**Product**
A self-propelled wet-mix shotcrete sprayer with a telescopic boom, for lining tunnels.

**Who needs it and why**
- Small and mid-size tunnelling contractors who still spray by hand, under unsupported rock.
- Their yards have a saw, a lathe and welding sets, so worn parts must be replaceable there.
- Volume: 40 machines a year.

**Spraying**
- Concrete output 30 m³/h.
- Nozzle mouth at least 9 m above the floor, and at least 11 m ahead of the front bumper.
- 150 kg at the nozzle tip, for the filled hose and the jet's recoil.
- The nozzle can face floor, wall and crown, and can follow the tunnel's length evenly.
- One operator guides it by eye from a safe distance.

**Supplies**
- Mains of 380 V, three-phase, 315 A, up to 80 m away.
- No compressed air at the face: at least 10 m³/min is needed on board.
- Accelerator at up to 700 L/h, from a standard 1,000 L container with a 1,200 × 1,000 mm base.
- Truck mixers discharge at the tail, over an edge no higher than 1.6 m.

**Travel**
- 15 km/h on the level; climbs a 1 in 4 ramp; rough floors.
- No mains while moving.
- Travelling size within 9.5 m long, 3.3 m wide over mirrors and 4.0 m high.
- Mass under 17 t, with the accelerator container empty.

**Safety and upkeep**
- The boom can't move until the machine stands firmly.
- Nobody can reach moving parts in the hopper.
- If the mains fail, the crew can still clean out the concrete and stow the boom.
- Parts worn by concrete can be changed without cutting.

**Environment**
- Dripping water, dust, alkaline spray and rebound, 0 to 40 °C.

# The design

**1. What the full reach loads**
I take 2.45 t for boom, jib, spray head and the 150 kg load, centred 5.2 m from the slew axis: 2.45 × 9.81 × 5.2 = 125 kN m. This estimate sizes lift, slew and legs.

**2. Two telescopes, one level jib**
The boom lifts from −5° to 65°. A jib at its tip stays level and carries the nozzle along the tunnel. Each telescopes by 2 m, which puts the nozzle 13.2 m from the slew axis. Without the strokes the same arms end 8.7 m ahead of the bumper, short of 11 m. One long telescope would reach, but following a wall would then need several axes at once.

A levelling rod would have to telescope with the boom. Instead, a master cylinder at the root feeds the head's cylinder, and a tilt sensor trims the rest.

**3. Boom at the nose, hopper at the tail**
Mixers back up to the tail while the boom works ahead. The rear axle swings ±6° to keep four wheels loaded, so on wheels the support is a triangle. With the boom aside, the carrier's 6 t m can't hold about 9.5 t m. On four legs, 1.13 m from the centre line, it is 12.9 × 1.13 = 14.6 t m against 2.45 × (5.2 − 1.13) = 10 t m. The boom's valves therefore stay shut until all four legs' pressure switches show load.

**4. Closed boxes that slide**
The outer boom is 300 × 400 mm in 12 mm S355; the inner is 243 × 343 mm in 10 mm. Fully out, the inner box carries about 52 kN m at the mouth: 52 / 1,113 cm³ = 47 MPa. A jib swung aside adds 24 kN m of torsion, 15 MPa in a closed box; an open channel would twist. Bronze pads sit on shims of 0.5 to 4 mm, which take up the variation of welded boxes.

**5. Each axis: need against supply**

| Axis | Needs | Has |
|---|---|---|
| Slew | 11 kN m on a 5° slope | 4.0 × 115/23 = 20 kN m |
| Lift | 125 kN m | 323 kN × 0.545 m = 176 kN m, shortest lever |
| Boom telescope | 28 kN, weight and friction, jib in line; with it aside, to be tested | 40 kN |
| Head pitch, jib level | 25 kN m | 200 kN × 0.169 m = 34 kN m |
| Jib slew | 4 kN m, jib tilted 10° | 12.9 kN m |
| Jib telescope | 8 kN on the level | 15 kN |
| Nozzle roll | 1.8 kN m | 2.0 kN m |
| Nozzle swing | 1.5 kN m | 1.7 kN m |
| Orbit | 5.7 kN × 30 mm = 170 N m | 240 N m |

A slewing ring, two slew drives (worm for the jib, spur gear for the reel) and helical actuators bring their own bearings. The boom telescope's rod, 63 mm over 4.4 m between pins, buckles at about 83 kN; full pressure would push with 126 kN, so a relief valve holds it to 50 kN. The orbit motor swings the nozzle round a cone of 8° half angle, which spreads the jet without the operator's help.

**6. Thirty cubic metres an hour**
A single piston would stop the jet at every return, so two work in turn. Each stroke of 180 × 1,000 mm moves 25.4 L, and 30 m³/h allows 3.05 s. The drive piston takes 2.5 s at 190 L/min and the S-tube 0.25 s to cross, so the cylinders must fill to 90%.

At 165 kN the concrete reaches 6.5 MPa, and the S-tube's 11.5 mm wall carries 6.5 × 180 / 23 = 51 MPa. Its bore bends and narrows from 180 to 150 mm, which bent tube can't do; it is cast steel. Carbide rings meet at the ports, and four 2 mm shims take up their wear.

**7. Mains for spraying, diesel for moving**
Pump motor (55 kW) and compressor (75 kW) run on mains; diesel power for both would fill the heading with exhaust. An 85 kW diesel drives all four wheels. Its gear pump can also work boom, legs and concrete pump when the mains fail.

The motors draw 103 + 140 = 243 A. The 100 m cable carries 300 A in free air but 114 A in five layers on its reel. The compressor therefore starts only with five turns or fewer on the drum. Even a single layer carries only about 0.8 × 300 = 240 A, and less in 40 °C air, so a thicker cable or a lower current limit must be settled before release.

**8. Lines that follow the boom**
- Concrete leaves the hopper's back and runs forward on the right in clamped 102 × 6 mm pipe, then in a hose slung under the boom.
- Seven pairs of oil hoses run behind a cover on the boom's side and hang in a loop at the boom's telescope; three of them loop on past the jib's.
- In the cabinet, everything at 380 V sits behind a partition and a keyed door.

**Making, at 40 a year**
- Plates: laser-cut, thick ones flame-cut, folded where that saves a weld. Louvred panels: punched on a turret press.
- Rails, posts and legs: sawn hollow section. Each main rail is one 7,085 mm length.
- Bosses: turned, welded in, then bored in line, because welding pulls them.
- Slewing-ring seats: faced after welding, with 3 mm pilots that set the gear mesh.
- Pins: 42CrMo4, turned, induction-hardened and ground, with a flat against a welded keeper.
- S-tube: sand-cast. Outlet hood: PVC formed over a raised tool.
- Bought: diesel, axles, transfer box, pumps, compressor, cylinders, slew drives, actuators, controls.

**Assembly and service**
1. Weld frame, deck, bodywork and canopy; paint.
2. Set in the water tank and the oil cooler (through the skirt's openings), then the oil tank, compressor and air cooler, and bolt the bay roof over these three. Fit legs. Build the concrete pump on a bench and slide it in from the tail.
3. Hang transfer box, axles and wheels.
4. Set down pump motor, diesel, cabinets, reel and pipes.
5. Bolt on slewing ring and turret, then boom, head, jib and spray head.
6. Lay hoses, flush, test.

With its 230 mm spacer out, a concrete piston draws back into the water box and lifts out. The S-tube comes out through the hopper's back. The wear sleeve, bush and seals are reached from the tail.

**Check against the brief**

| Target | Verdict |
|---|---|
| 30 m³/h | to be tested; needs 90% filling |
| Nozzle 9 m up | met, 10.2 m with the jib level |
| 11 m ahead | met, 12.7 m |
| 150 kg at the tip | met by calculation with the jib level; nozzle roll has 10% spare, and head pitch 14% with the jib pointing back, thanks to the controller's tilt limit |
| Floor, wall, crown; even travel | met: 360° roll, 240° swing, 2 m jib stroke |
| One operator | met: the radio set's transmitter hangs from the operator's belt. Four proportional two-axis sticks work the eight axes of boom and nozzle, a switch starts the orbit, and a stop button ends all. Guiding by eye needs no position readout |
| Mains 80 m away | length met, about 92 m of cable off the drum with five turns left; current still open, as those turns carry under 240 A of the 243 A drawn |
| Air 10 m³/min | met, 12 |
| Accelerator 700 L/h, container | met, 800 L/h; tray fits the base |
| Loading edge 1.6 m | met, 1.45 m at the tail's rubber edge, 1.52 m at the grille's hinge posts; legs at full stroke add 90 mm, which makes 1.54 m at the edge, and the chute must then pass between the posts, at 1.61 m |
| 15 km/h | met, 17 |
| 1 in 4 ramp | met: 41 kN needed, 53 kN at the tyres |
| 9.5 × 3.3 × 4.0 m | met, about 8.5 × 2.94 × 3.6 m; the loose hoses must be hung up for travel, and their height and width checked |
| 17 t | met by estimate, 15.2 t; to be weighed |
| Boom locked until firm | met by interlock; to be tested |
| Hopper guard | met: the grille is latched and its switch stops pump and agitator. A flat hand would fit 44 mm slots, so it has 30 mm square holes, about 190 mm above the blades; ISO 13857 allows them from 120 mm, and likewise the 18 mm gap at its front edge. Whether 30 m³/h falls through the holes' 0.20 m² must be tested |
| Mains failure | met in layout; stowing time to be tested |
| Wear parts without cutting | met for pistons, cylinders, sleeve, bush and seals; carbide rings are brazed, so their carriers are changed |
| Wet, dusty, 0 to 40 °C | to be tested |

Weak spots:
- With the boom lowest and the jib tilted 10° up, the head's lever shrinks to 130 mm: 25.9 kN m against about 25. With the jib pointing back, the cylinder pulls instead, and its 19.5 kN m fall short of about 22. So the controller reads both tilt sensors and keeps the head from rising more than 5° above the boom's line: the lever stays at 169 mm or more, and the pull gives 150 kN × 0.169 m = 25 kN m, to be load-tested. Only while the boom lies on its rest may the head rise further, because the jib reaches its travel cradle at about 10°. The pull gives 150 kN × 0.15 m = 22.5 kN m there. The crew draws the jib in first, which takes at least 150 kg × 9.81 × 2 m = 3 kN m off the 22 and leaves 19.
- Close to the supply box, most of the cable must still come off the reel. On the floor mixers could crush it, and bunched it would heat as on the reel. So 46 hooks come with the machine, one for every 2 m of the 92 m; each bears 9.4 kg. With them the crew hangs the cable on the tunnel wall, in runs 100 mm apart.
- The side-tipping margin rests on estimated masses and needs a load test.

design.py (build123d, millimetres) builds the pieces and their assembly, and ends with product, the parts list, where each made piece names the folder of its shop programs. Its other words: bodies: what moves as one, the first standing still; joins: how the copies of a body hold; joints: a tree, each at 0 in the pose drawn; stops: copies that meet at the end of a range; loops: pins that close a linkage; couples: gears, screws, belts and cables; rolls: how it runs on the floor; cables: drawn only; order: each copy with the way it comes from, and how far; show: about six seconds of the product at work; along: threaded on before the wire is fixed; in_place: wound, tied or threaded where it sits; yearly: how many are made in a year; spec: the ratings, loads, sizes and flows of such a product; drives: what moves each axis; tools: tool points with their payload. Part 1 of 10:

FILE: design.py
"""Wet-mix shotcrete robot: four-wheel carrier, twin-piston concrete pump and a nine-axis spray boom.

The carrier's x runs from the front axle to the tail; its left side is -y. Each link of the boom has x outward and z up.
"""
import math
from functools import cache

from build123d import *


# ---------------------------------------------------------------- features that the pieces are built from
ARC = "arc"  # marks a point that an arc passes through
ALL = (-9000, 9000)  # the span of a cut that goes right through
CUT = Mode.SUBTRACT
WAY = {"X": Vector(1, 0, 0), "Y": Vector(0, 1, 0), "Z": Vector(0, 0, 1)}
CLEAR = {6: 6.6, 8: 9, 10: 11, 12: 13.5, 16: 17.5, 20: 22, 24: 26}  # clearance holes
HEXAGON = {6: (10, 4), 8: (13, 5.3), 10: (16, 6.4), 12: (18, 7.5), 16: (24, 10), 20: (30, 12.5), 24: (36, 15)}  # across flats, head height
PITCH = {3: 0.5, 4: 0.7, 6: 1, 8: 1.25, 10: 1.5, 12: 1.75, 16: 2, 20: 2.5, 24: 3}


def sin(a):
    return math.sin(math.radians(a))


def cos(a):
    return math.cos(math.radians(a))


def tan(a):
    return math.tan(math.radians(a))


def polar(r, a, at=(0, 0)):
    return at[0] + r * cos(a), at[1] + r * sin(a)


def ring(d, count, start=0, at=(0, 0)):
    return [polar(d / 2, start + 360 * k / count, at) for k in range(count)]


def grid(us, vs):
    return [(u, v) for u in us for v in vs]


def both(size, middle=0):
    return middle - size, middle + size


def rect(us, vs, r=0):
    return [(us[0], vs[0], r), (us[1], vs[0], r), (us[1], vs[1], r), (us[0], vs[1], r)]


def mirrored(half):
    """A whole outline from its half on the + side of the first coordinate."""
    return [*half, *((-p[0], *p[1:]) for p in half[::-1])]


def corner(a, b, c, r):
    """Start, middle and end of the arc that rounds corner b."""
    u, v = (a - b).normalized(), (c - b).normalized()
    half = u.get_angle(v) / 2
    return b + u * (r / tan(half)), b + (u + v).normalized() * (r / sin(half) - r), b + v * (r / tan(half))


def outline(points):
    """A sketch through corners (u, v), rounded corners (u, v, r) and arcs (u, v, ARC)."""
    spots, path, edges = [Vector(p[0], p[1]) for p in points], [], []
    for k, p in enumerate(points):
        if len(p) > 2 and p[2] and p[2] != ARC:
            path += zip(corner(spots[k - 1], spots[k], spots[(k + 1) % len(spots)], p[2]), (False, True, False))
        else:
            path.append((spots[k], ARC in p))
    for k, (p, on_arc) in enumerate(path):
        q, next_on_arc = path[(k + 1) % len(path)]
        if on_arc:
            edges.append(Edge.make_three_point_arc(path[k - 1][0], p, q))
        elif not next_on_arc and (q - p).length > 1e-6:
            edges.append(Edge.make_line(p, q))
    return Face(Wire(edges))


def across(axis, at):
    """The sketch plane square to an axis; its coordinates are the other two, in the order x, y, z."""
    return {"X": Plane.YZ.offset(at), "Y": Plane.XZ.offset(-at), "Z": Plane.XY.offset(at)}[axis]


def slab(axis, span, *outlines, mode=Mode.ADD):
    extrude([across(axis, span[0]) * outline(o) for o in outlines], abs(span[1] - span[0]), dir=WAY[axis] * (span[1] - span[0]), mode=mode)


def block(xs, ys, zs, r=0, mode=Mode.ADD):
    slab("Z", zs, rect(xs, ys, r), mode=mode)


def discs(axis, span, d, places=((0, 0),), mode=Mode.ADD):
    rounds = [across(axis, span[0]) * Pos(u, v) * Face(Wire.make_circle(d / 2)) for u, v in places]
    extrude(rounds, abs(span[1] - span[0]), dir=WAY[axis] * (span[1] - span[0]), mode=mode)


def holes(axis, d, places=((0, 0),), span=ALL):
    discs(axis, span, d, places, CUT)


def turned(profile, axis="Z", at=(0, 0), mode=Mode.ADD):
    """Revolves a profile of (radius, place along the axis)."""
    origin = across(axis, 0).from_local_coords(at)
    out = WAY["Y" if axis == "X" else "X"]
    revolve(Plane(origin, out, out.cross(WAY[axis])) * outline(profile), Axis(origin, WAY[axis]), mode=mode)


def stepped(start, *steps, bore=0):
    """The profile of a stepped shaft or sleeve: steps are (diameter, where it ends)."""
    profile = [(bore / 2, start)]
    for d, end in steps:
        profile += [(d / 2, profile[-1][1]), (d / 2, end)]
    return [*profile, (bore / 2, profile[-1][1])]


def countersinks(axis, face, into, d, places, hole):
    """90 degree countersinks, d across at the face; into is 1 or -1."""
    for at in places:
        turned([(0, face), (d / 2, face), (hole / 2, face + into * (d - hole) / 2), (0, face + into * (d - hole) / 2)], axis, at, CUT)


def box_tube(axis, span, section, at=(0, 0)):
    w, h, wall = section
    slab(axis, span, rect(both(w / 2, at[0]), both(h / 2, at[1]), 2 * wall))
    slab(axis, span, rect(both(w / 2 - wall, at[0]), both(h / 2 - wall, at[1]), wall), mode=CUT)


def tube(axis, span, section, at=(0, 0)):
    turned(stepped(span[0], (section[0], span[1]), bore=section[0] - 2 * section[1]), axis, at)


def strip(path, t, r=None):
    """The section of a folded sheet: path is one of its faces, the metal lies to the left, r is the inside radius."""
    r = r or 2 * t
    spots = [Vector(p[0], p[1]) for p in path]
    lefts = [WAY["Z"].cross(b - a).normalized() for a, b in zip(spots, spots[1:])]
    near, far = [], []
    for k, p in enumerate(spots):
        m, n = lefts[max(k - 1, 0)], lefts[min(k, len(lefts) - 1)]
        q, side, inside = p + (m + n) * (t / (1 + m.dot(n))), m.cross(n).Z, path[k][2] if len(path[k]) > 2 else r
        near.append((p.X, p.Y, 0 if abs(side) < 1e-9 else inside + t * (side > 0)))
        far.append((q.X, q.Y, 0 if abs(side) < 1e-9 else inside + t * (side < 0)))
    return near + far[::-1]


def fold(axis, span, path, t, r=None):
    slab(axis, span, strip(path, t, r))


def bent(points, r, d, wall=0, mode=Mode.ADD):
    """Rod or tube along straights and bends of centre-line radius r."""
    spots, edges = [Vector(p) for p in points], []
    last = spots[0]
    for a, b, c in zip(spots, spots[1:], spots[2:]):
        arc = corner(a, b, c, r)
        edges += [Edge.make_line(last, arc[0]), Edge.make_three_point_arc(*arc)]
        last = arc[2]
    section = Face(Wire.make_circle(d / 2), [Wire.make_circle(d / 2 - wall)] if wall else [])
    sweep(Plane(spots[0], z_dir=spots[1] - spots[0]) * section, Wire([*edges, Edge.make_line(last, spots[-1])]), mode=mode)


def spot(axis, at, place):
    return across(axis, at).from_local_coords(tuple(place))


def facing(way, at, places=((0, 0),)):
    """Places on the plane at that height of an axis, with z turned to way ("+X", "-Z" and so on): where screws and fittings sit."""
    return [Plane(spot(way[1], at, p), WAY["Y" if way[1] == "X" else "X"], WAY[way[1]] * int(way[0] + "1")).location for p in places]


def aim(a, b, side=(0, 1, 0)):
    """The place at a whose x points to b, with y along side."""
    x = (Vector(b) - Vector(a)).normalized()
    return Plane(Vector(a), x, x.cross(Vector(side))).location


def pair(inner, t):
    """Two plates, drawn from y = 0 to t, with their inner faces at y = -inner and +inner."""
    return [Pos(0, -inner - t, 0), Pos(0, inner, 0)]


def outward(inner, places):
    """Two places at each point (x, z), one on each side at y = -inner and +inner, with z outward."""
    return facing("-Y", -inner, places) + facing("+Y", inner, places)


def stations(xs=(0,), ys=(0,), zs=(0,)):
    return [Pos(x, y, z) for x in xs for y in ys for z in zs]


def within(frames, places):
    listed = [p if isinstance(p, list) else [p] for p in (frames, places)]
    return [f * p for f in listed[0] for p in listed[1]]


def each(places, piece):
    return [place * piece for place in places]


def point(frame, x=0, y=0, z=0):
    return [round(c, 3) for c in (frame * Pos(x, y, z)).position]


def way(frame, x, y, z):
    return [round(c, 6) for c in ((frame * Pos(x, y, z)).position - frame.position).normalized()]


def tapped(d, way, at, places, depth):
    """The tapped holes of a bought unit, which open toward way."""
    return [{"male": False, "d": d, "pitch": PITCH[d], "from": point(f), "to": point(f, z=-depth)} for f in facing(way, at, places)]


def thread(male, d, pitch, start, end):
    return [{"male": male, "d": d, "pitch": pitch, "from": [0, 0, start], "to": [0, 0, end]}]


def hexagon(af, start=0):
    return ring(af / cos(30), 6, start)


def inset(box, by):
    return rect((box[0] + by, box[1] - by), (box[2] + by, box[3] - by), 10)


def hat(half, low, high, r, flange):
    """The path of a cover that stands on two flanges."""
    return [(-half - flange, low), (-half, low), (-half, high, r), (half, high, r), (half, low), (half + flange, low)]


def sleeve(d, bore, length, lead=1):
    return [(bore / 2 + lead, 0), (d / 2, 0), (d / 2, length - lead), (d / 2 - lead, length), (bore / 2 + lead, length), (bore / 2, length - lead), (bore / 2, lead)]


def gear(module, teeth, backlash, start=0):
    """An involute outline, 20 degrees, with a tooth at the angle start."""
    pitch = module * teeth / 2
    base, root, tip = pitch * cos(20), pitch - 1.25 * module, pitch + module

    def half(r):
        a = math.acos(min(base / r, 1))
        return math.degrees((math.pi * module / 2 - backlash) / (2 * pitch) + tan(20) - math.radians(20) - math.tan(a) + a)

    low = max(base, root)
    flank = [(r, half(r), k % 2) for k, r in enumerate(low + (tip - low) * (j / 4) ** 1.4 for j in range(5))]
    if root < base:  # the fillet that the hob leaves
        flank[:0] = [(root + up * module, half(low) + math.degrees(out * module / root), mid) for up, out, mid in ((0, 0.35, 0), (0.17, 0.11, 1))]
    return [(*polar(r, start + 360 * k / teeth + side * a), *[ARC] * mid) for k in range(teeth) for side in (-1, 1) for r, a, mid in flank[::-side]]


# ---------------------------------------------------------------- sizes
SLEW = 21  # the turret, to the left of straight ahead
LIFT = 31.5  # the boom, above level
BOOM_OUT = 600
TILT = 5.5  # the head, above level
JIB_SLEW = 12
JIB_OUT = 880
SWING = 25
ORBIT = 8  # half angle of the nozzle's cone
STOW_LIFT, TOP_LIFT, STROKE = -5, 65, 2000
HEAD_TRIM = 10  # how far the head pitches past level at each end of the lift

# Fasteners and pins
# Plate thicknesses, screws and fits are sized from the loads
PIN_PLAY = 0.2
PIN_HEAD, PIN_CAP = 6, 10  # thicknesses
PIN_SCREW = (12, 38)
PIN_FLAT, KEEPER, KEEPER_GAP = 2.8, (10, 30), 0.2  # the flat on a pin's head, outside its shank; the block that lies against it
SINK = {12: 26.9}  # countersunk heads
BUSH_TIGHT = 0.09
NUT = {10: (8.4, 11.4), 16: (14.8, 19.6)}  # nylon-insert nuts: height of the hexagon, and in all
CLINCH = {6: (8.7, 11, 4)}  # self-clinching nuts: shank, body, height
GREASE_WAY = 5
FIT = 0.2  # what a hole is larger than the boss that is welded into it
DRAIN_HOLE, FILLER_HOLE = 18, 62
TAB_HOLE = 38  # above a screw tab's foot
REST_PAD = (20, 145, 15)

# Turret
SLEW_X, RING_Z = -1070, 1730  # the slew axis, and the face that the slewing ring lies on
RING_FACING, RING_SEATS = 3, ((564.05, 708), (444, 564.15))  # the ring's seats on pedestal and turret are faced after welding, each with a pilot that sets the gears' mesh: how deep; from and to what diameter
TURRET_Z, TURRET_T = RING_Z + 110 - RING_FACING, 25
TURRET_TOP = TURRET_Z + TURRET_T
PIVOT_Z = 2440
MODULE, RING_TEETH, PINION_TEETH, BACKLASH = 6, 115, 23, 0.3
PINION_ANGLE = 168
SLEW_RANGE, STOP_HEIGHT, STOP_RADII, OVERRUN = (-180, 90), 80, (165, 215), 2.5  # OVERRUN: degrees from the limit switch to the stop
STOP_SPAN = (360 - SLEW_RANGE[1] + SLEW_RANGE[0]) / 2 - OVERRUN
PINION_AT = polar(MODULE * (RING_TEETH + PINION_TEETH) / 2, PINION_ANGLE)
PINION_Z, PINION_WIDTH = RING_Z + 18, 80
OUTER_BOLTS, INNER_BOLTS = ring(620, 18, 10), ring(500, 12)
RING_DRAINS = ring(500, 4, 45)  # inside the ring; they also clamp the pedestal's top on the mill
RING_WINDOWS = [polar(310, a) for a in (75, 195)]  # capped like a tank; slewing brings one over each of the outer ring's screws
SLEW_MOTOR_PCD = 200
SLEW_MOTOR_BOLTS = ring(SLEW_MOTOR_PCD, 6, 0, PINION_AT)
TURRET_R, LOBE_R, GUARD_T = 425, 125, 3
CHEEK_Y, CHEEK_T, TURRET_HALF = 165, 25, 205  # inner face; half the width over the bosses
LIFT_FOOT, MASTER_FOOT = (530, 1990), (280, 2240)
VALVE_SHELF_Z, VALVE_AT = 2010, (110, -330)
VALVE_TOP, VALVE_RAIL_Z, VALVE_EDGE = VALVE_SHELF_Z + 175, 2200, -430
VALVE_BOLTS = grid(both(255, VALVE_AT[0]), both(50, VALVE_AT[1]))
# Cylinders: bore, outside, rod, stroke, closed length, pin, width of the eyes. The eyes have lined bushes that run without grease
LIFT_CYLINDER = (140, 170, 90, 800, 1401, 60, 80)
MASTER_CYLINDER = (100, 115, 50, 400, 1123, 40, 60)
BOOM_CYLINDER = (80, 95, 63, STROKE, 2400, 40, 60)
HEAD_CYLINDER = (110, 130, 55, 425, 760, 60, 80)  # its rod is half its bore, like the master's, so both sides pass oil in one ratio
JIB_CYLINDER = (63, 76, 45, STROKE, 2300, 40, 60)
TURRET = Pos(SLEW_X, 0, 0) * Rot(0, 0, 180 + SLEW)
PINION = TURRET * Pos(*PINION_AT, PINION_Z) * Rot(0, 0, PINION_ANGLE)

# Main boom
BOOM_HALF, BOOM_T, BOOM_LOW, BOOM_TOP, BOOM_END = 150, 12, 350, 750, 4150
BOOM_MID = (BOOM_LOW + BOOM_TOP) / 2
BOOM_IN = BOOM_HALF - BOOM_T
ROOT_R, ROOT_HALF, ROOT_TUBE, ROOT_LENGTH = 130, 156, 145, 120
KNEE = (120, BOOM_TOP)
CROOK = [(315, 0), (640, 290), (1150, BOOM_LOW)]  # the underside of the cranked root
LIFT_EYE, MASTER_EYE = (1840, 190), (1330, 270)
BOOM_BASE = (480, BOOM_MID)  # the telescope cylinder's pin
LUG_Y, LUG_T, LUG_HALF = 90, 25, 125
PAD, PAD_SHIM = (160, 70, 16), 2  # with its shim, which is chosen from 0.5 to 4 to give the play in the welded tubes
PAD_HOLES = both(45)
PAD_Y, MOUTH_PAD_X, SIDE_PAD_Z = 64, BOOM_END - 240, 110
COLLAR_X, COLLAR_RIM = (BOOM_END - 25, BOOM_END - 5), 55
JIB_REST_X, JIB_REST_HALF, JIB_REST_T, JIB_REST_Z, JIB_REST_PADS = (2720, 3160), 120, 9.5, BOOM_TOP + 85, range(2775, 3160, 110)
HORN_XS, HORN_T, HORN_REACH, HORN_FOOT, HORN_ARM, HORN_PEG, HORN_BAR = (2115, 2165), 15, 490, 400, 825, 920, 50  # two frames: how far out; heights of foot, arm and pegs; width of their members
COVER_X, COVER_Y, SLING_X, HOSE_BOW = (560, 3680), -235, 3470, 27
PAD_PLAY, INNER_T, INNER_X = 0.5, 10, (640, 4305)
INNER_END_T, INNER_END_LAND, INNER_WINDOW = 25, 10, (75, 480, 631)  # the end plate stands proud for its welds; the slot that the head's cylinder swings in: radius, heights of its two centres
INNER_HALF, INNER_HEIGHT = BOOM_IN - PAD[2] - PAD_PLAY, BOOM_TOP - BOOM_LOW - 2 * (BOOM_T + PAD[2] + PAD_PLAY)
TAIL_PAD_X = INNER_X[0] + 110
BOOM_ROD_X, HEAD_BASE_X = BOOM_BASE[0] + BOOM_CYLINDER[4], 3700
HEAD_PORT_X = 660  # along the head's cylinder: its ports lie under the gland, ahead of the inner boom's end
HEAD_PIN, TIP_HALF = (4550, 790), 160
BOOM = TURRET * Pos(0, 0, PIVOT_Z) * Rot(0, -LIFT, 0)
INNER = BOOM * Pos(BOOM_OUT, 0, 0)
INNER_MID = INNER * Pos(0, 0, BOOM_MID)
MOUTH_HOLES = [MOUTH_PAD_X + u for u in PAD_HOLES]
TAIL_HOLES = [TAIL_PAD_X + u for u in PAD_HOLES]
MOUTH_PADS = [*facing("-Z", BOOM_TOP - BOOM_T, grid([MOUTH_PAD_X], both(PAD_Y))), *facing("+Z", BOOM_LOW + BOOM_T, grid([MOUTH_PAD_X], both(PAD_Y))), *outward(-BOOM_IN, grid([MOUTH_PAD_X], both(SIDE_PAD_Z, BOOM_MID)))]
TAIL_PADS = [*facing("+Z", BOOM_MID + INNER_HEIGHT / 2, grid([TAIL_PAD_X], both(PAD_Y))), *facing("-Z", BOOM_MID - INNER_HEIGHT / 2, grid([TAIL_PAD_X], both(PAD_Y))), *outward(INNER_HALF, grid([TAIL_PAD_X], both(SIDE_PAD_Z, BOOM_MID)))]
LAMP_BEND, LAMP_RISE = (KNEE[0] + 30, BOOM_TOP), 15
WORK_LAMP = Pos(LAMP_BEND[0], 0, LAMP_BEND[1]) * Rot(0, LAMP_RISE, 0) * Pos(-40, 0, 8)
WORK_LAMP_BOLTS = grid([-70], both(192))
SENSOR_SCREWS = grid([0], both(32))  # tilt sensors on boom and head
BOOM_SENSOR, HEAD_SENSOR = Pos(LAMP_BEND[0] + 62, 0, BOOM_TOP + 8), facing("+X", 430, [(0, 60)])[0] * Rot(0, 0, 90)
BOOM_ACROSS = way(TURRET, 0, 1, 0)
LIFT_ENDS = point(BOOM, LIFT_EYE[0], 0, LIFT_EYE[1]), point(TURRET, LIFT_FOOT[0], 0, LIFT_FOOT[1])
MASTER_ENDS = point(BOOM, MASTER_EYE[0], 0, MASTER_EYE[1]), point(TURRET, MASTER_FOOT[0], 0, MASTER_FOOT[1])

# Levelling head and jib
HEAD_EYE, HEAD_EYE_HALF = (285, -170), 105  # the eye's pin is sunk in the head's sides, and swings in between the tip lugs
HEAD_EYE_Y = HEAD_EYE_HALF - (TIP_HALF - INNER_HALF)  # the inner faces of its bosses
HEAD_Y, HEAD_T, HEAD_TUBE_HALF = 90, 20, 114
JIB_AXIS, HEAD_TOP, JIB_Z = 200, 170, 550
JIB_DRIVE, REEL_RING, DRIVE_HEIGHT = (560, 420, 500), (520, 315, 440), 160  # slew drives: housing, ball circle, output flange
DRIVE_D, WORM_X = JIB_DRIVE[0], -JIB_DRIVE[0] / 2 - 25
DRIVE_FOOT_BOLTS = ring(400, 8)
DRIVE_TOP_BOLTS = [polar(190, a + side) for side in (0, 180) for a in (54, 78, 102, 126)]
JIB_AF, SLIDE_AF, JIB_T = 221, 176, 6
JIB_X, SLIDE_X = (-680, 2500), (-350, 2790)
JIB_BASE_X, SLIDE_PIN_HALF, SLIDE_BOSS = -540, 88, 68
JIB_ROD_X = JIB_BASE_X + JIB_CYLINDER[4]
SADDLE_Z, SADDLE_T = HEAD_TOP + DRIVE_HEIGHT - JIB_Z, 20
SADDLE_RIBS, RIB_EAR = both(160), (150, 85)  # each rib stands out through a slot in both sides: to where, how high
JIB_PAD_X, SLIDE_PAD_X = JIB_X[1] - 170, SLIDE_X[0] + 110
SLANTS = (30, 150, 210, 330)  # the four faces that carry pads, from the top
HEAD = INNER * Pos(HEAD_PIN[0], 0, HEAD_PIN[1]) * Rot(0, LIFT - TILT, 0)
JIB = HEAD * Pos(JIB_AXIS, 0, JIB_Z) * Rot(0, 0, JIB_SLEW)
SLIDE = JIB * Pos(JIB_OUT, 0, 0)
HALVES = [Pos(), Rot(180, 0, 0)]
JIB_PADS = [Rot(a, 0, 0) * Pos(JIB_PAD_X, 0, JIB_AF / 2 - JIB_T) * Rot(180, 0, 0) for a in SLANTS]
SLIDE_PADS = [Rot(a, 0, 0) * Pos(SLIDE_PAD_X, 0, SLIDE_AF / 2) for a in SLANTS]
HEAD_ENDS = point(INNER, HEAD_BASE_X, 0, BOOM_MID), point(HEAD, HEAD_EYE[0], 0, HEAD_EYE[1])
JIB_COVER_X, JIB_COVER_Z, JIB_COVER_T = (680, 2200), -185, 5

# Spray head
TIP_X = SLIDE_X[1] + 20
ROLL_BOLTS, SHAFT_BOLTS, SWING_BOLTS = ring(190, 6), ring(90, 8, 22.5), ring(160, 4, 45)  # eight cap screws grip 3200 N m on each shaft
ROLL_LENGTH, SWING_X = 520, 3470
HEAD_PLATE, SEAT_T, PLATE_BEND = 20, 16, 24  # like the booms, these are folded from the cold-forming grade, S355MC
SWING_SEAT_Z, ORBIT_TOP, ORBIT_Z = -110, -150, -260
GIMBAL_X, GIMBAL_ARM, BALL_ARM = 130, 60, 214
YOKE_FLANGE, YOKE_SPIGOT, YOKE_EAR, YOKE_JOURNAL = (120, 20), (30, 3), (27, 49, 44), 24  # an ear: its faces from the axis, width; the joint takes five times the force at the tip
YOKE_BOLTS, ORBIT_MOTOR_BOLTS = grid(both(34), both(34)), grid(both(53.2), [0])
ORBIT_PILOT, ORBIT_SEAT = 82.5, 83  # SAE A two-bolt flange
THROW = BALL_ARM * sin(ORBIT)
BALL_X = GIMBAL_X - BALL_ARM * cos(ORBIT)
BALL_HALF = 12.5  # half the width of a GE20-FW-2RS, which tilts 17 degrees
CRANK_NUT, CRANK_T, CRANK_BORE, CRANK_KEY = 18, 35, 32, (10, 19.3)  # the nut clamps the ball under the head of the crank's bolt, and jams that in the crank
CRANK_X = BALL_X - BALL_HALF - CRANK_NUT - CRANK_T
ORBIT_ENDS = round(CRANK_X) - 5 - HEAD_PLATE, GIMBAL_X + GIMBAL_ARM + HEAD_PLATE  # the bracket's outer faces
LINE, LINE_COLLAR = (102, 6), (122, 30)  # the concrete line: outside, wall; its collars: outside, length
SEAT_WIDTH, SEAT_ENDS, BALL_SEAT = 120, (50, 60), 41.95
NOZZLE_Z, SEAT_LOW, NOZZLE_PIPE_X = -175, -112, (-340, 130)
MIXER_X, MIXER_LENGTH, CONE_LENGTH, TIP_LENGTH = NOZZLE_PIPE_X[1] + 2 * LINE_COLLAR[1], 170, 250, 220
MIXER_D, MIXER_PORT, MIXER_FLAT, MIXER_BOLTS = 156, 110, (74, 60), ring(140, 8, 22.5)  # the flats: from the axis, length
CHAMBER_D, CHAMBER_GROOVE, INJECTOR_Z, INJECTOR_SEAT = 118, (3.4, 2.4), 60, 10  # inside the mixing body
JETS, JET_D, JET_LEAN = 12, 7, 30
MIXER_THREAD, NIPPLE_LENGTH = (33, 2, 25), 70  # thread, pitch, bore
CONE_FLANGE, TIP_THREAD, TIP_BORE, TIP_FLANGE = 8, (80, 2, 26), 52, 12  # TIP_THREAD: size, pitch, length
ROLL = SLIDE * Pos(SWING_X, 0, 0)
SWUNG = ROLL * Rot(0, 0, SWING)
GIMBAL = SWUNG * Pos(GIMBAL_X, 0, ORBIT_Z)
NOZZLE = GIMBAL * Rot(0, -ORBIT, 0)
ROLL_FACE = TIP_X + ROLL_LENGTH - SWING_X
BORE_AXIS = NOZZLE * facing("+X", 0, [(0, NOZZLE_Z)])[0]
CRANK = SWUNG * facing("+X", CRANK_X, [(0, ORBIT_Z)])[0]
NOZZLE_END = MIXER_X + MIXER_LENGTH + CONE_LENGTH + TIP_LENGTH
MIXER = BORE_AXIS * Pos(0, 0, MIXER_X) * Rot(0, 0, 90)
NOZZLE_TIP = BORE_AXIS * Pos(0, 0, NOZZLE_END - TIP_LENGTH)

# Frame
WHEELBASE, TYRE_R, SIDE, SKIN, WALL_T = 4600, 540, 1200, 4, 6  # SIDE: half the width over the side plates
WALL = SIDE - WALL_T
RAIL, RAIL_Y, RAIL_TOP = (150, 300, 10), 405, 1095
RAIL_IN, RAIL_OUT = both(RAIL[0] / 2, RAIL_Y)
RAIL_LOW, RAIL_Z = RAIL_TOP - RAIL[1], RAIL_TOP - RAIL[1] / 2
RAIL_X = (-1500, 5585)  # nose, tail
DECK_Z, SKIRT_Z, FLOOR_Z, CENTRE_Z = 1100, 480, 490, 1070
CROSS_XS = (-1420, -750, 1470, 2700)
CROSS, CROSS_Z, TAIL_MEMBER_XS = (100, 200, 8), CENTRE_Z - 110, (5010, 5220)  # two lie flat over the concrete cylinders, for the rear legs' moment
LAID_FLAT = Pos(0, 0, RAIL_TOP - CROSS[0] / 2) * Rot(0, 90, 0) * Pos(0, 0, -CROSS_Z)
BAY_X = (790, 3905)
FRONT_FENDER = [(-695, 535), (-695, 835), (-405, 1175), (400, 1175), (BAY_X[0], 760), (BAY_X[0], SKIRT_Z)]
REAR_FENDER = [(BAY_X[1], SKIRT_Z), (BAY_X[1], 945), (4219, 1262), (5183, 1262), (5183, 1106), (5335, 920), (5335, 515)]
FRONT_TOP, REAR_TOP = FRONT_FENDER[2][1], REAR_FENDER[2][1]
CHOCK = (270, 130, 140)  # length, height, width; it lies in a holder on each front fender's slope
CHOCKS = [aim((FRONT_FENDER[1][0], y, FRONT_FENDER[1][1]), (FRONT_FENDER[2][0], y, FRONT_FENDER[2][1])) * Pos(15, 0, 0) for y in both(1115)]
FRONT_STEP_Z = 650
DECK_X = (475, 4050)
AXLE_SEAT_Z, AXLE_BOLTS = RAIL_LOW - 20, grid(both(115), both(105))
PUMP_BOLTS = grid(both(520), (830, 945, 1060))
PEDESTAL, PEDESTAL_CHAMFER, NOSE_Z = 430, 140, RAIL_TOP + 10
PEDESTAL_TOP = (RING_Z + RING_FACING - 40, RING_Z + RING_FACING)
BUMPER = [(-1012, 1050), (-1420, 900), (-1600, 450)]
REST_X, REST_T, REST_EAR = 2540, 20, 55  # under the hose cover, ahead of where the hoses leave it
SHOE_X, SHOE_DEPTH = (3530, 3680), 85  # under the boom: it keeps the hose cover above the rest's ears
MOUTH_BRACKET = Pos(COLLAR_X[0] - SHOE_X[1], 0, 2 * BOOM_MID) * Rot(180, 0, 0)  # a second shoe, turned over, stiffens the mouth behind its collar
REST_Z = round(PIVOT_Z + (BOOM_LOW - SHOE_DEPTH) / cos(STOW_LIFT) + (REST_X - SLEW_X) * tan(STOW_LIFT)) - REST_PAD[2]  # the stowed boom lies on the pad
REST_SWITCH, REST_SWITCH_SCREWS = facing("-X", REST_X - REST_T / 2, [(0, REST_Z - 48)])[0], grid(both(11), [0])
ENGINE_FEET, ENGINE_SEAT_Z = (130, 800), 1000
ENGINE_BOLTS = grid(ENGINE_FEET, both(280))
HOOD_X, HOOD_HALF, HOOD_TOP = (-220, 1330), 372, 1930
HOOD_BOLT_XS = (HOOD_X[0] + 25, HOOD_X[1] - 25)  # at the ends, where a ratchet reaches them beside the bay's wall
HATCH, HATCH_LAP = (650, 1050, 1380, 1730), 30  # the opening for the daily checks, beside the driver
HATCH_SCREWS = grid((HATCH[0] - HATCH_LAP / 2, HATCH[1] + HATCH_LAP / 2), (HATCH[2] + 30, HATCH[3] - 30))
HOOD_BOLTS = grid(HOOD_BOLT_XS, both(RAIL_Y))
TRANSFER_X, TRANSFER_BOLTS = WHEELBASE / 2, grid(both(170), both(300))
MOTOR_X, MOTOR_SEAT_Z = 1950, CENTRE_Z + 30
MOTOR_Z = MOTOR_SEAT_Z + 250
MOTOR_BOLTS = grid(both(174.5), both(203))  # IEC 250M feet
LEG_XS, LEG_Y, LEG_PLATE_X = (-930, 5520), 1130, 58
LEG_SLEEVE, LEG_TUBE, LEG_COLLAR = (160, 160, 8), (140, 140, 8), (180, 180, 10)
LEG_Z, LEG_CAP, FOOT_T = (500, 1530), 15, 12
LEG_UP, LEG_DOWN, LEG_PORT_Z = 470, 90, 1425
LEG_BOLTS = ring(64, 4, 45)
LEG_BEAM_LOW, LEG_BEAM_WINDOW, RAIL_GAP = 620, (both(215), (740, 940), 70), 0.5  # the window passes the turret's hoses and the headlamps' leads; the gap is each side of a rail
LEG_WINDOW, LEG_SWITCH = (70, 1432), (60, 1453)  # in the sleeve: size, height; the face of the pressure switch's port: from the axis, height
LEGS = stations(LEG_XS, both(LEG_Y))
LEGS_INWARD = [*LEGS[:2], *within(LEGS[2:], Rot(0, 0, 180))]  # with x toward the middle of the carrier
LEFT_RIGHT = [Pos(), Rot(0, 0, 180)]
FIRE_BOLTS = grid([-150], (1300, 1520))
HEADLAMP_X, HEADLAMP_BOLTS = -1450, grid([0], both(42))  # under the rails' noses, below the bumper

# Body
# Doors and panels: from x, to x, from z, to z; they lap their openings by DOOR_LAP.
DOOR_T, DOOR_LAP = 2, 20
# Those of the left skirt lie flush in their openings instead, on stops that are welded behind them.
SKIRT_ZS, SEAM = (580, 1055), 3
STEP_DOOR, WASHER_DOOR = (816, 1392, *SKIRT_ZS), (2426, 2902, *SKIRT_ZS)
SKIRT_PANELS = [(x, x + 937, *SKIRT_ZS) for x in (1438, WASHER_DOOR[1] + SEAM)]
STOP_BACK, STOP_END, HINGE_NOTCH = 19, 18, (-42, 53)  # how far a stop reaches behind the skirt, beside its door and above it; the notch below and above a hinge's seat
COMPRESSOR_PANELS = [(x, x + 800, 570, 2100) for x in (822, 1703)]
OIL_PANEL, TOOL_DOOR, GREASE_DOOR, COOLER_MESH = (2562, 3205, 570, 2100), (3250, 3715, 1250, 2100), (3250, 3857, 570, 1076), (-147, 634, 1257, 2080)
LOUVRE, LOUVRE_PITCH = (100, 18, 7), 32
SKIRT_LOUVRES = [((150, 90), (160, LOUVRE_PITCH), (5, 10))]  # first, pitch, count
COMPRESSOR_LOUVRES = [((120, 95), (140, LOUVRE_PITCH), (5, 15)), ((120, 850), (140, LOUVRE_PITCH), (5, 18))]
OIL_LOUVRES = [((112, 95), (140, LOUVRE_PITCH), (4, 15))]
OIL_SIGHTS = [(24, 100, (320, 1400))], [(60, (170, 1160))]  # slot for the level gauge, hole for the thermometer
LATCH_X, LATCH_CUT, LATCH_SCREWS = 74, 40, both(31)
LEAF_T, DOOR_GAP, DOOR_SEAL, LATCH_TRAVEL = 3, 4, (15, 6), 14  # the seal behind each door: width and free height
HINGE_D, HINGE_LIFT, HINGE_IN, HINGE_GAP = 12, 22, 90, 9
HINGE_HALF = 28
BAY_TOP, BAY_BACK, BAY_ROOF_X, BAY_END_X = 2145, 440, (-190, 3900), 3770
ROOF_BOLTS = grid(range(-110, 3750, 630), [WALL - 30])
LEFT_BULKHEADS, RIGHT_BULKHEADS = (1412, 2396), (2528, 3224)
PIPE_Y, PIPE_Z, PIPE_BRACKETS = 1378, 1190, (-300, 1662, 2532, 4120)
PIPE_SEAT_Z, PIPE_BAR = PIPE_Z - LINE[0] / 2, (40, 20)
PIPE_CLIP_BOLTS = grid([0], both(80, PIPE_Y))
CAB_X, CAB_YS, CAB_TOP, CAB_WAIST = (520, 2090), (-1166, -530), 2970, 2145
POST, POST_LEAN = (100, 60, 4), 20
PLATFORM_X, PLATFORM_Y, PLATFORM_Z = (650, 1560), (-1120, -580), (1217, 1370)
CAB_Y, SEAT_AT, SEAT_Z = sum(CAB_YS) / 2, 1370, 1720
SEAT_BOLTS, CONSOLE_BOLTS = grid(both(130, SEAT_AT), both(130, CAB_Y)), grid(both(60, 760), both(130, CAB_Y))
POST_X = 1150  # the driver's post; a cross member under the deck carries it
PEDALS = stations([775], both(228, CAB_Y), [PLATFORM_Z[1]])  # one works the brakes, one the travel pump's servo
STEERING_WHEEL = Pos(950, CAB_Y, 2250) * Rot(0, 30, 0) * Rot(0, 0, 90)
MIRROR_XS, MIRROR_BOLTS, MIRROR_FOOT = (730, 2040), (2879, 2931), 9
FUEL_X, FUEL_Y, FUEL_TOP, FUEL_NECK, FUEL_PICKUP = (-55, 516), (-WALL, -500), 1695, (300, -950), (430, -560)
FUEL_SIGHT_Y, FUEL_SIGHT_ZS = -1160, both(127, 1360)
BATTERY_TRAYS, BATTERY_BOX, BATTERY_EDGE = [(-330, -860), (-490, 860)], (480, 440, 320), 30
COVER_BOLTS, BATTERY_BOLTS, FUSE_BOLTS = grid(both(170), both(248)), grid(both(205), [0]), grid(both(70), [-160])
OIL_TANK_AT, WATER_TANK_AT = (2880, 835, DECK_Z), (1900, -838, FLOOR_Z)
# Tanks: length, width, height, wall. The oil stands at the level gauge, 345 litres, above the pumps; the water tank holds 175, and passes the skirt's opening.
OIL_TANK, OIL_TANK_BEND, TANK, FILLER_AT = (660, 620, 1025, 4), 32, (850, 600, 360), (0, 150)
OIL_TANK_BOLTS, TANK_BOLTS = grid(both(230), both(336)), grid(both(380), both(328))
TANK_PORTS, TANK_DRAIN = [(-10, 70), (110, 160)], (-150, 30)  # outlet and return
SUCTION, SUCTION_AT, RETURN_AT, BAFFLE_X = (100, 78), (-60, 115), (120, 115), 40  # SUCTION: bore, length; the oil flows in it at 0.75 m/s
GAUGE_PLATE, GAUGE_FACE = ((-30, 190), (590, 950)), OIL_TANK[1] / 2 + 20
LEVEL_AT, THERMOMETER_AT = ((OIL_PANEL[1] - sight[-1][0] - OIL_TANK_AT[0], OIL_PANEL[2] + sight[-1][1] - DECK_Z) for sight, in OIL_SIGHTS)
LEVEL_BOLTS, LEVEL_T = grid([LEVEL_AT[0]], both(38, LEVEL_AT[1])), 14
OIL_COOLER_AT = (3370, -850)
WASHER_BOLTS, OIL_COOLER_BOLTS = grid(both(150, 2670), both(100, -900)), grid(both(400, OIL_COOLER_AT[0]), both(150, OIL_COOLER_AT[1]))
COMPRESSOR_BOLTS, DOSING_BOLTS, GREASE_BOLTS = grid((900, 2420), (525, 1115)), grid((2660, 3100), both(90, 900)), grid(both(80, 3480), both(70, 1020))
AIR_COOLER_BOLTS = grid((-100, 20), (870, 1110)) + [(360, 1110)]
PUMP_VALVE_BOLTS = grid(both(130, 3500), both(110))
TOTE_AT, TOTE, TRAY_Z = (4560, 680), (1200, 1000, 1160), REAR_TOP + 8
RINSE_BOX = (116, 120, 370)  # half its length and width, and its height
RINSE_AT = Pos(LEG_XS[1] - 80 - RINSE_BOX[0], LEG_Y - 55, 1470)
LAMP_BOX, LAMP_Z, LAMP_FOOT, LAMP_SCREWS, TAIL_STOP = (250, 200, 4), 1410, 13, grid(both(90), [0]), (100, 1410)  # a stop button on the inner side of each lamp box

# Axles and engine room
KINGPIN_Y, STEER, TYRE_WIDTH = 760, 25, 410
TYRE_WALL = [(254, 22), (292, 22), (335, 7), (380, 0), (420, 0), (465, 7), (505, 22), (530, 52), (TYRE_R, 95)]  # from bead to tread: radius, and how far in from the widest band
TYRE_BACK = [(254, 22), (292, 22), (360, 0), (450, 0), (515, 30), (TYRE_R, 95)]  # its inboard wall
HUB_FACE, DISC_T, STUDS = 985 - KINGPIN_Y, 12, ring(335, 10)  # from the kingpin
TIE_ARM, STEER_ARM, STEER_BASE = (230, 45, -110), (-215, 45, 0), (-215, 40, 0)  # x, inward, z; the base's x, y, z
STEER_CYLINDER = (63, 75, 35, 200, 655, 30, 40)
NOSE_X, FLANGE_BOLTS = 345, ring(105, 4, 45)
AXLES = [Pos(0, 0, TYRE_R), Pos(WHEELBASE, 0, TYRE_R) * Rot(0, 0, 180)]
# The rear axle swings on two trunnions, in line with its pinion, so that all four wheels stay loaded on rough ground
AXLE_SWING, TRUNNION, TRUNNION_XS, CRADLE_T, THRUST_T = 6, (150, 165), (270, -290), 50, 5  # TRUNNION: size, its bush's seat
TRUNNIONS = [AXLES[1] * facing(way, x)[0] for way, x in zip(("+X", "-X"), TRUNNION_XS)]
AXLE_SEATS, CRADLE_HOLE = [0, *(point(trunnion, z=CRADLE_T / 2)[0] for trunnion in TRUNNIONS)], (200, 630)
KNUCKLES = within(AXLES, stations(ys=both(KINGPIN_Y)))
WHEELS = within(AXLES, outward(KINGPIN_Y, [(0, 0)]))
STEER_ENDS = [(point(a, *STEER_BASE), point(a, STEER_ARM[0], STEER_ARM[1] - KINGPIN_Y, 0)) for a in AXLES]
SHAFT_LENGTH = TRANSFER_X - 165 - NOSE_X
TRAVEL_MOTOR_AT = (-150, 195, 670)
HUB_RATIO, AXLE_RATIO, TRANSFER_RATIO, HALF_SHAFT, SHAFT_BALL = 6, 3, 2.8, 60, 70
TRANSFER_REACH = math.hypot(TRAVEL_MOTOR_AT[1], TRAVEL_MOTOR_AT[2] - TYRE_R) / (1 + TRANSFER_RATIO)  # pitch radius of the input gear
ENGINE_END, CRANK_Z = 1000, 1180
BEARER = (155, 100, 20)
PUMP_STACK_X = MOTOR_X + 342.5  # IEC flange FF500

# Concrete pump
SWING_Z, PORT_Y, PORT_Z = 1010, 115, 830  # the S-tube's axis; the two cylinders
PORTS = grid(both(PORT_Y), [PORT_Z])
S_ARM, S_ANGLE = math.hypot(PORT_Y, SWING_Z - PORT_Z), math.degrees(math.atan2(PORT_Y, SWING_Z - PORT_Z))
PUMP_BORE, PUMP_TUBE, PUMP_STROKE, DRIVE_BARREL, DRIVE_SPIGOT = 180, (203, 11.5), 1000, 120, 90
WALL_X = (RAIL_X[1] + 20, RAIL_X[1] + 60)  # the hopper's front wall
WATER_BOX_X, WATER_BOX_HALF, WATER_BOX_Z = (4050, 4400), 265, (700, 940)
WATER_BOX_IN, WATER_DRAIN = (WATER_BOX_X[0] + 25, WATER_BOX_X[1] - 40), (4150, 130)
SEAT_DEPTH, SEAT_GROOVE = 12, (190, 5.2, 3.1)  # a concrete cylinder's seat; its O-ring's groove: bore, width, depth
TIE_RODS, TIE_ROD_X, TIE_ROD_D = grid(both(225), both(70, PORT_Z)), (WATER_BOX_IN[1] - 25, WALL_X[1] - 5), 20
WATER_LID_Z, WATER_LID_BOLTS, DRIVE_BOLTS = 925, grid((4150, 4300), [0]), grid(both(70), both(70))
PISTON_X, PISTON_LENGTH, PISTON_STEM = 4410, 120, 80  # drawn back; with its stud it is 25 shorter than the room behind the retracted rod
PORT_LEAD = 6  # the 30 degree cone that eases a new piston's lips into the bore
DRIVE_ROD, PISTON_SPACER, PISTON_STUD, STUD_RELIEF = 63, 230, (20, 35), (16.5, 5)
ROD_END = PISTON_X - PISTON_STEM - PISTON_SPACER
TROUGH_HALF, TROUGH_Z, TROUGH_END, TROUGH_T = 400, (620, 1170), 6250, 8
DRAIN = facing("-Z", TROUGH_Z[0] - 30, [(5950, 0)])[0]
RIM_HALF, RIM_LENGTH, RIM_FALL, RIM_Z, FLARE_T = 560, 690, 7.5, 1460, 5
RIM = Pos(WALL_X[1], 0, RIM_Z) * Rot(0, RIM_FALL, 0)
SKIRT_TABS, SKIRT_T = (-210, 0, 210), 6
HOPPER_RIB = 45  # how far up the funnel's side its rib stands
CARBIDE_T = 5  # rings of it face both ports and the cutting ring
WEAR_T, RING_D, RING_X, SOCKET_X, S_HEAD_X, S_END = 25, 220, (5670, 5705), 5682, (5720, 5745), 6200
SOCKET_D, RING_GUIDE_X = 245, 5693
WEAR_BOLTS = [polar(138, 90 - side * a, (side * PORT_Y, PORT_Z)) for side in (-1, 1) for a in (-10, 30, 90, 150, 190)]
S_BORES = (150, 129)  # the bore narrows by 4 degrees a side: at the S-tube's end, at the journal's end
S_SHAFT, SHAFT_COLLAR, LEVER_AF, SHAFT_SCREW = 100, 150, 85, (20, 48)
SHIM_T, SHIMS = 2, 4  # under the shaft's cap: each one taken out makes up for that much wear of ring and plate
TAKE_UP, CAP_T = SHIMS * SHIM_T, 16
LEVER_X, LEVER_T, LEVER_HUB, LEVER_PINS = (5434, 5555), 40, 75, grid(both(38), [230])  # the pins' flats face each other, across two keepers
LEVER_LUG, LEVER_SCREW_Y, LEVER_SLIT, SPACER_BORE = (116, 30), 95, 4, 98.3  # the spacer slides over the hexagon's corners
BEARING_LENGTH, BEARING_D, BEARING_SEAT, BEARING_PORT = WALL_X[1] - LEVER_X[1] - 4, 154, 140, 63  # the port: from the hopper's inside
SHIFT_CYLINDER, SHIFT_BASE, SHIFT_X = (63, 75, 35, 250, 544, 40, 40), (700, 1235), sum(LEVER_X) / 2
CLEVIS_T, CLEVIS_SLOT, CLEVIS_FACE = 80, 44, WALL_X[1] - 2 * LUG_HALF
COVER_X0, OUTLET_FACE = TROUGH_END + 20, TROUGH_END + 45
OUTLET_BOLTS = [*grid(both(366), (905, 1010, 1115)), *grid(both(320), [740]), *grid(both(130), [654])]
HOUSING_D, HOUSING_LENGTH, OUTLET_BUSH, O_RING_GROOVE, CONE_BOLTS = 276, 58, 36, 3.25, ring(250, 10)
JOURNAL, SLEEVE_BORE, SLEEVE_X = 200, 180, COVER_X0 - 15  # the S-tube's rear journal runs on a wear sleeve, which is shrunk on against a shoulder
JOURNAL_END, HOUSING_SPIGOT, HOUSING_FOOT = OUTLET_FACE + HOUSING_LENGTH - 2, 240, COVER_X0 - OUTLET_FACE  # the housing's spigot passes through the cover
BUSH_FOOT, GREASE_GROOVE = -10, (204, 6)  # a second seal lies under the bush; the groove's size and width
BEND, BEND_COLLAR, OUTLET_X, TAIL_X = (140, 7.5), (160, 30), 6410, 6660
AGITATOR_D, AGITATOR_FLAT = 50, (19, 50)  # the flat: from the axis, length
AGITATOR_AT, AGITATOR_BOLTS, PADDLE_Y = (5870, 1070), ring(150, 4, 45), 305
PADDLE_HUB, PADDLE_R, BLADE, BLADE_PITCH = (90, 90, 35), 195, (20, 60, 150), 35  # the hub: size, length, its flats from the axis; a blade: thickness, width at root and tip
HOOD_FOOT, HOOD_PEAK, SPLASH_HALF = (WALL_X[1] - 13, RIM_Z + 9), (5490, 1940), 480
GRILLE_Z, GRILLE_HALF, GRILLE_OPENS = (23, 33), 575, 110  # it lies on four rubber pads, and opens backward, past upright
FLAT_BAR = (625, 8, 50)  # length, thickness, depth
GRILLE_HINGE, GRILLE_NOTCH, GRILLE_LUG_Y, GRILLE_POST_Y = (660, 70), 45, (520, 535), (535.5, 550.5)
GRILLE_RIB_XS, GRILLE_FRAME_Y = (40, 365, 640), 404  # a frame of flat bars stands on edge under the plate
GRILLE_LATCH, GRILLE_LATCH_TRAVEL = RIM * facing("-Y", SPLASH_HALF - 10, [(40, GRILLE_Z[1] + 15)])[0], 24
GRILLE_BUFFERS, VIBRATOR_BOLTS = grid((300, 520), both(GRILLE_HALF - REST_PAD[0] / 2)), grid(both(95, 150), both(70))
FLAP_FALL, FLAP_T, FLAP_Z = 9, 3, 1215
FLAP = Pos(TROUGH_END + 20, 0, FLAP_Z) * Rot(0, FLAP_FALL, 0)
FLAP_SHOULDER, FLAP_R, FLAP_FLARE, FLAP_WIDTH = 340, 185, 20, 1110  # where its top ends, from the hopper; the round that follows; how far its skirt leans out; its size along the hem
FLAP_HEM = Pos(6475, -600, 680) * Rot(0, -15, 0) * Rot(9, 0, 0)  # the hem's plane, from the low corner; the front and right edges are square to it
FLAP_BOLTS, SWITCH_SCREWS = grid([150], (40, 190, 340)), grid(both(29, 192), [540])
HANDLE = [(-90, 0, 0), (-90, 0, 70), (90, 0, 70), (90, 0, 0)]
STANDPIPE = (5720, 650)
S_TUBE = Pos(0, 0, SWING_Z) * Rot(S_ANGLE, 0, 0)
SHIFT_BASES = [(side * SHIFT_BASE[0], SHIFT_BASE[1]) for side in (1, -1)]

SHIFT_ENDS = [((SHIFT_X, *base), point(S_TUBE, SHIFT_X, *at)) for base, at in zip(SHIFT_BASES, LEVER_PINS[::-1])]
LEVERS = within(S_TUBE, stations((LEVER_X[1] - LEVER_T, LEVER_X[0])))
SHAFT_END, LEVER_TOP = (S_TUBE * facing("-X", LEVER_X[0], [(0, z)])[0] for z in (0, LEVER_PINS[0][1]))
PISTONS = [Pos(0, -PORT_Y, PORT_Z), Pos(PUMP_STROKE, PORT_Y, PORT_Z)]
# The delivery line, from corner to corner.
OUTLET_BEND = [(OUTLET_X + 30, 0, SWING_Z), (TAIL_X, 0, SWING_Z), (TAIL_X, 220, SWING_Z)]
TAIL_HEADING = Vector(-cos(20), sin(20), 0)
TAIL_CORNER = Vector(TAIL_X, 1000, SWING_Z)
TAIL_BEND = [(TAIL_X, 280, SWING_Z), tuple(TAIL_CORNER), tuple(TAIL_CORNER + TAIL_HEADING * 520)]
TAIL_CLAMP = Pos(TAIL_X, 0, SWING_Z) * Rot(0, 50, 0) * Pos(-TAIL_X, 0, -SWING_Z)  # the coupling between the bends is turned, so that its ears clear the hood
BEND_RADII, REDUCER_LENGTH = (210, 650), 240
REDUCER = Plane(TAIL_CORNER + TAIL_HEADING * 580, z_dir=TAIL_HEADING).location
RISER_START = TAIL_CORNER + TAIL_HEADING * (580 + REDUCER_LENGTH + 2 * LINE_COLLAR[1])
JOINT_XS = (3866, 2420, 1560, -414)
WHEEL_JOINT_X = JOINT_XS[0] + JOINT_XS[1] - JOINT_XS[2]  # a second short pipe passes over the rear wheel
RISER = [tuple(RISER_START), tuple(TAIL_CORNER + TAIL_HEADING * ((PIPE_Y - 1000) / sin(20))), (4900, PIPE_Y, PIPE_Z), (WHEEL_JOINT_X + LINE_COLLAR[1], PIPE_Y, PIPE_Z)]
WHEEL_PIPE = Pos(WHEEL_JOINT_X - JOINT_XS[1], 0, 0)
LEG_BRACKET = aim(RISER_START + TAIL_HEADING * 30, RISER_START, TAIL_HEADING.cross(WAY["Z"])) * Pos(0, -PIPE_Y, -PIPE_Z)  # the rear leg carries the bends and the reducer
LEG_ARM = Pos(LEG_XS[1] - 10, LEG_Y + LEG_SLEEVE[0] / 2, point(LEG_BRACKET, z=PIPE_SEAT_Z)[2] - PIPE_BAR[1] - PIPE_BAR[0] / 2) * Rot(0, 0, -90) * Rot(0, 90, 0) * Pos(0, -SIDE, -PIPE_SEAT_Z)  # a like bar, on edge, under it

# Steps, reel and cable guide
TAIL_FACE = LEG_XS[1] + 64  # the rear face of the rear leg gussets
STEP_Z, LEFT_STEP, RIGHT_STEP = 560, ((5800, 6320), (-900, -620)), (6400, 960)
STEP_TUBE, STEP_BEND = (42, 4), 85
STEP_ARM = [(TAIL_FACE, -880, 850), (TAIL_FACE + 100, -880, 850), (5830, -880, STEP_Z + STEP_TUBE[0] / 2), (6280, -880, STEP_Z + STEP_TUBE[0] / 2)]
REEL_AT, REEL_R, REEL_TUBE, SPOKE = (4600, 1950), 615, (34, 3), (27, 2.5)
CABLE_D, COIL_TURN = 52, [(0, 0), (0.28, 22), (0.72, 22)]  # what shows of one turn on the reel's side: share of its pitch, height
COIL_RIB = [(0.12, 0), (0.12, 22), (0.88, 22), (0.88, 0)]  # and of one in the top layer
REEL_DISC, DRUM_D, DRUM_LENGTH, DRUM_T, REEL_PLATE = 520, 440, 640, 4, 12
# The cable's inner end dives through a slot in the drum onto a ramp, at four diameters' radius, and is cleated there
DRUM_SLOT, RAMP_Z = ((180, 280), 62), 575  # the slot: from and to what angle, width
RAMP_R, RAMP_BAR, RAMP_ANGLE, RAMP_TAIL = 174, (8, 60), 170, 60
RAMP_CENTRE, CLEAT_BASE, CLEAT_BOLTS, COIL_SENSOR_Z = RAMP_R - DRUM_D / 2, 14, grid([0], both(15)), 330
RAMP_END = Pos(RAMP_CENTRE, 0, RAMP_Z) * Rot(0, 0, DRUM_SLOT[0][0] + RAMP_ANGLE)  # x outward, y along the tail
CLEAT = RAMP_END * Pos(RAMP_R, RAMP_TAIL / 2, 0) * Rot(0, 90, 0)
STAND_Y, STAND_X = -370, (4300, 4900)
SPOKE_START, SPOKE_ZS = 50, (REEL_PLATE + SPOKE[0] / 2, REEL_PLATE + DRUM_LENGTH - SPOKE[0] / 2)
HUB_SCREWS, SLIP_RING_BOLTS, ROTOR_BOLTS = ring(480, 4, 15), ring(220, 4, 22.5), ring(96, 4, 45)
REEL_DRIVE = facing("-Y", STAND_Y, [REEL_AT])[0] * Rot(0, 0, 90)
REEL, REEL_MOTOR_AT = REEL_DRIVE * Pos(0, 0, DRIVE_HEIGHT), (0, 340)
GUIDE_YS, GUIDE_T, ROLLERS = (-LEG_Y - 96, -640), 16, [(5330, 1915), (5420, 1815), (5295, 1680)]
GUIDE_TIE = (5435, 1645)
ROLLER_LENGTH, ROLLER_PLAY = GUIDE_YS[1] - GUIDE_YS[0] - GUIDE_T, 1.4  # the play at each end lets the acetal grow in the heat
MAST = (5375, GUIDE_YS[1] + GUIDE_T + 15, 2460)

# Cabinets
CABINET_X, CABINET_Y, CABINET_TOP, CABINET_T = (2095, 3890), (-1190, -750), 2145, 2
CABINET_BOLTS = grid((2160, 2950, 3700), (-1080, -980))
GLAND_Z, GLANDS = 1165, [(75, 2260), (75, 2490), (75, 2610), (75, 3300), (75, 3450)]  # thread and place: pump motor, compressor, mains, control lines, interlocks and headlamps
SWITCH_DOOR, SCREEN_DOOR, DOSING_DOOR = (2125, 2680, 1150, 2060), (2686, 3110, 1150, 2060), (3180, 3850, 1330, 2060)
PANEL_LAMPS = grid(range(90, 450, 66), (510, 590, 670, 750))
METERS, STOP_BUTTON = grid((90, 210, 330), [750]), (70, 660)
SCREEN, SCREEN_SCREWS = (210, 140), grid(both(112), both(60))
SCREENS_AT = (270, 560), (370, 340)
DOSING_BUTTONS = grid(both(175, SCREENS_AT[1][0]), [SCREENS_AT[1][1] - 15])
GAUGES, GAUGE_PANEL = grid(range(3239, 3800, 133), [1200]), (3144, 3870, 1110, 1300)
MOUNT_Y, MOUNT_Z = -790, (1250, 2060)  # the face of the mounting plate
# Modules on it: x, z, width, height, depth.
BREAKER, CONTACTOR, SUPPLY = (2330, 1830, 140, 250, 110), (2260, 1430, 150, 200, 150), (2510, 1880, 110, 130, 120)
CONTROLLER, SAFETY_RELAY, RECEIVER = (3400, 1870, 220, 150, 60), (3640, 1870, 45, 110, 110), (3700, 1560, 150, 160, 70)
CONTROL_BREAKER, FUSE_BOX = (2620, 1880, 54, 90, 75), (3110, 1880, 110, 90, 60)
CONTACTOR_SHIFT = (0, 230)
PARTITION_X, PARTITION_HOLES = 2688, [(-900, 1360), (-900, 1640), (-845, 2000)]  # all that carries 380 V lies ahead of it, behind the keyed switch door
ISOLATOR_AT = (MOUNT_Y - 45, BREAKER[1])  # on the cabinet's front end, behind the driver; the reel's wind-in button has that place on the rear end
SHROUD_Y, SHROUD_Z, GAUGE_SLOT = -1110, 1290, ((3200, 3810), (-1175, -1120))  # the gauges' oil lines stay outside the cabinet
EARTH_STUDS = [*facing("-Y", MOUNT_Y, [(2760, 1420)]), *facing("+Y", CABINET_Y[1], [(3080, 1300)]), *facing("+Z", DECK_Z, [(3080, -600)])]  # on mounting plate, cabinet and frame
BOARD, BOARD_AT, BOARD_POSTS = (160, 100, 1.6), (3380, 1560), grid((-74, 14.5, 74), both(44))
BOARD_CHANNELS = (-26, 27)  # the first relay's place, and their pitch
STANDOFF = 12

# Places that several copies share
# Doors: size, side, free edge, the wall's face, and how far each opens before it meets something.
DOORS = {"switch": (SWITCH_DOOR, -1, 1, -CABINET_Y[0], 173.5), "screen": (SCREEN_DOOR, -1, 0, -CABINET_Y[0], 166.3), "dosing": (DOSING_DOOR, -1, 0, -CABINET_Y[0], 179.4),
         "step": (STEP_DOOR, -1, 0, WALL, 169.1), "washer": (WASHER_DOOR, -1, 1, WALL, 169.1), "tool": (TOOL_DOOR, 1, 0, SIDE, 179.9), "grease": (GREASE_DOOR, 1, 0, SIDE, 178.9)}
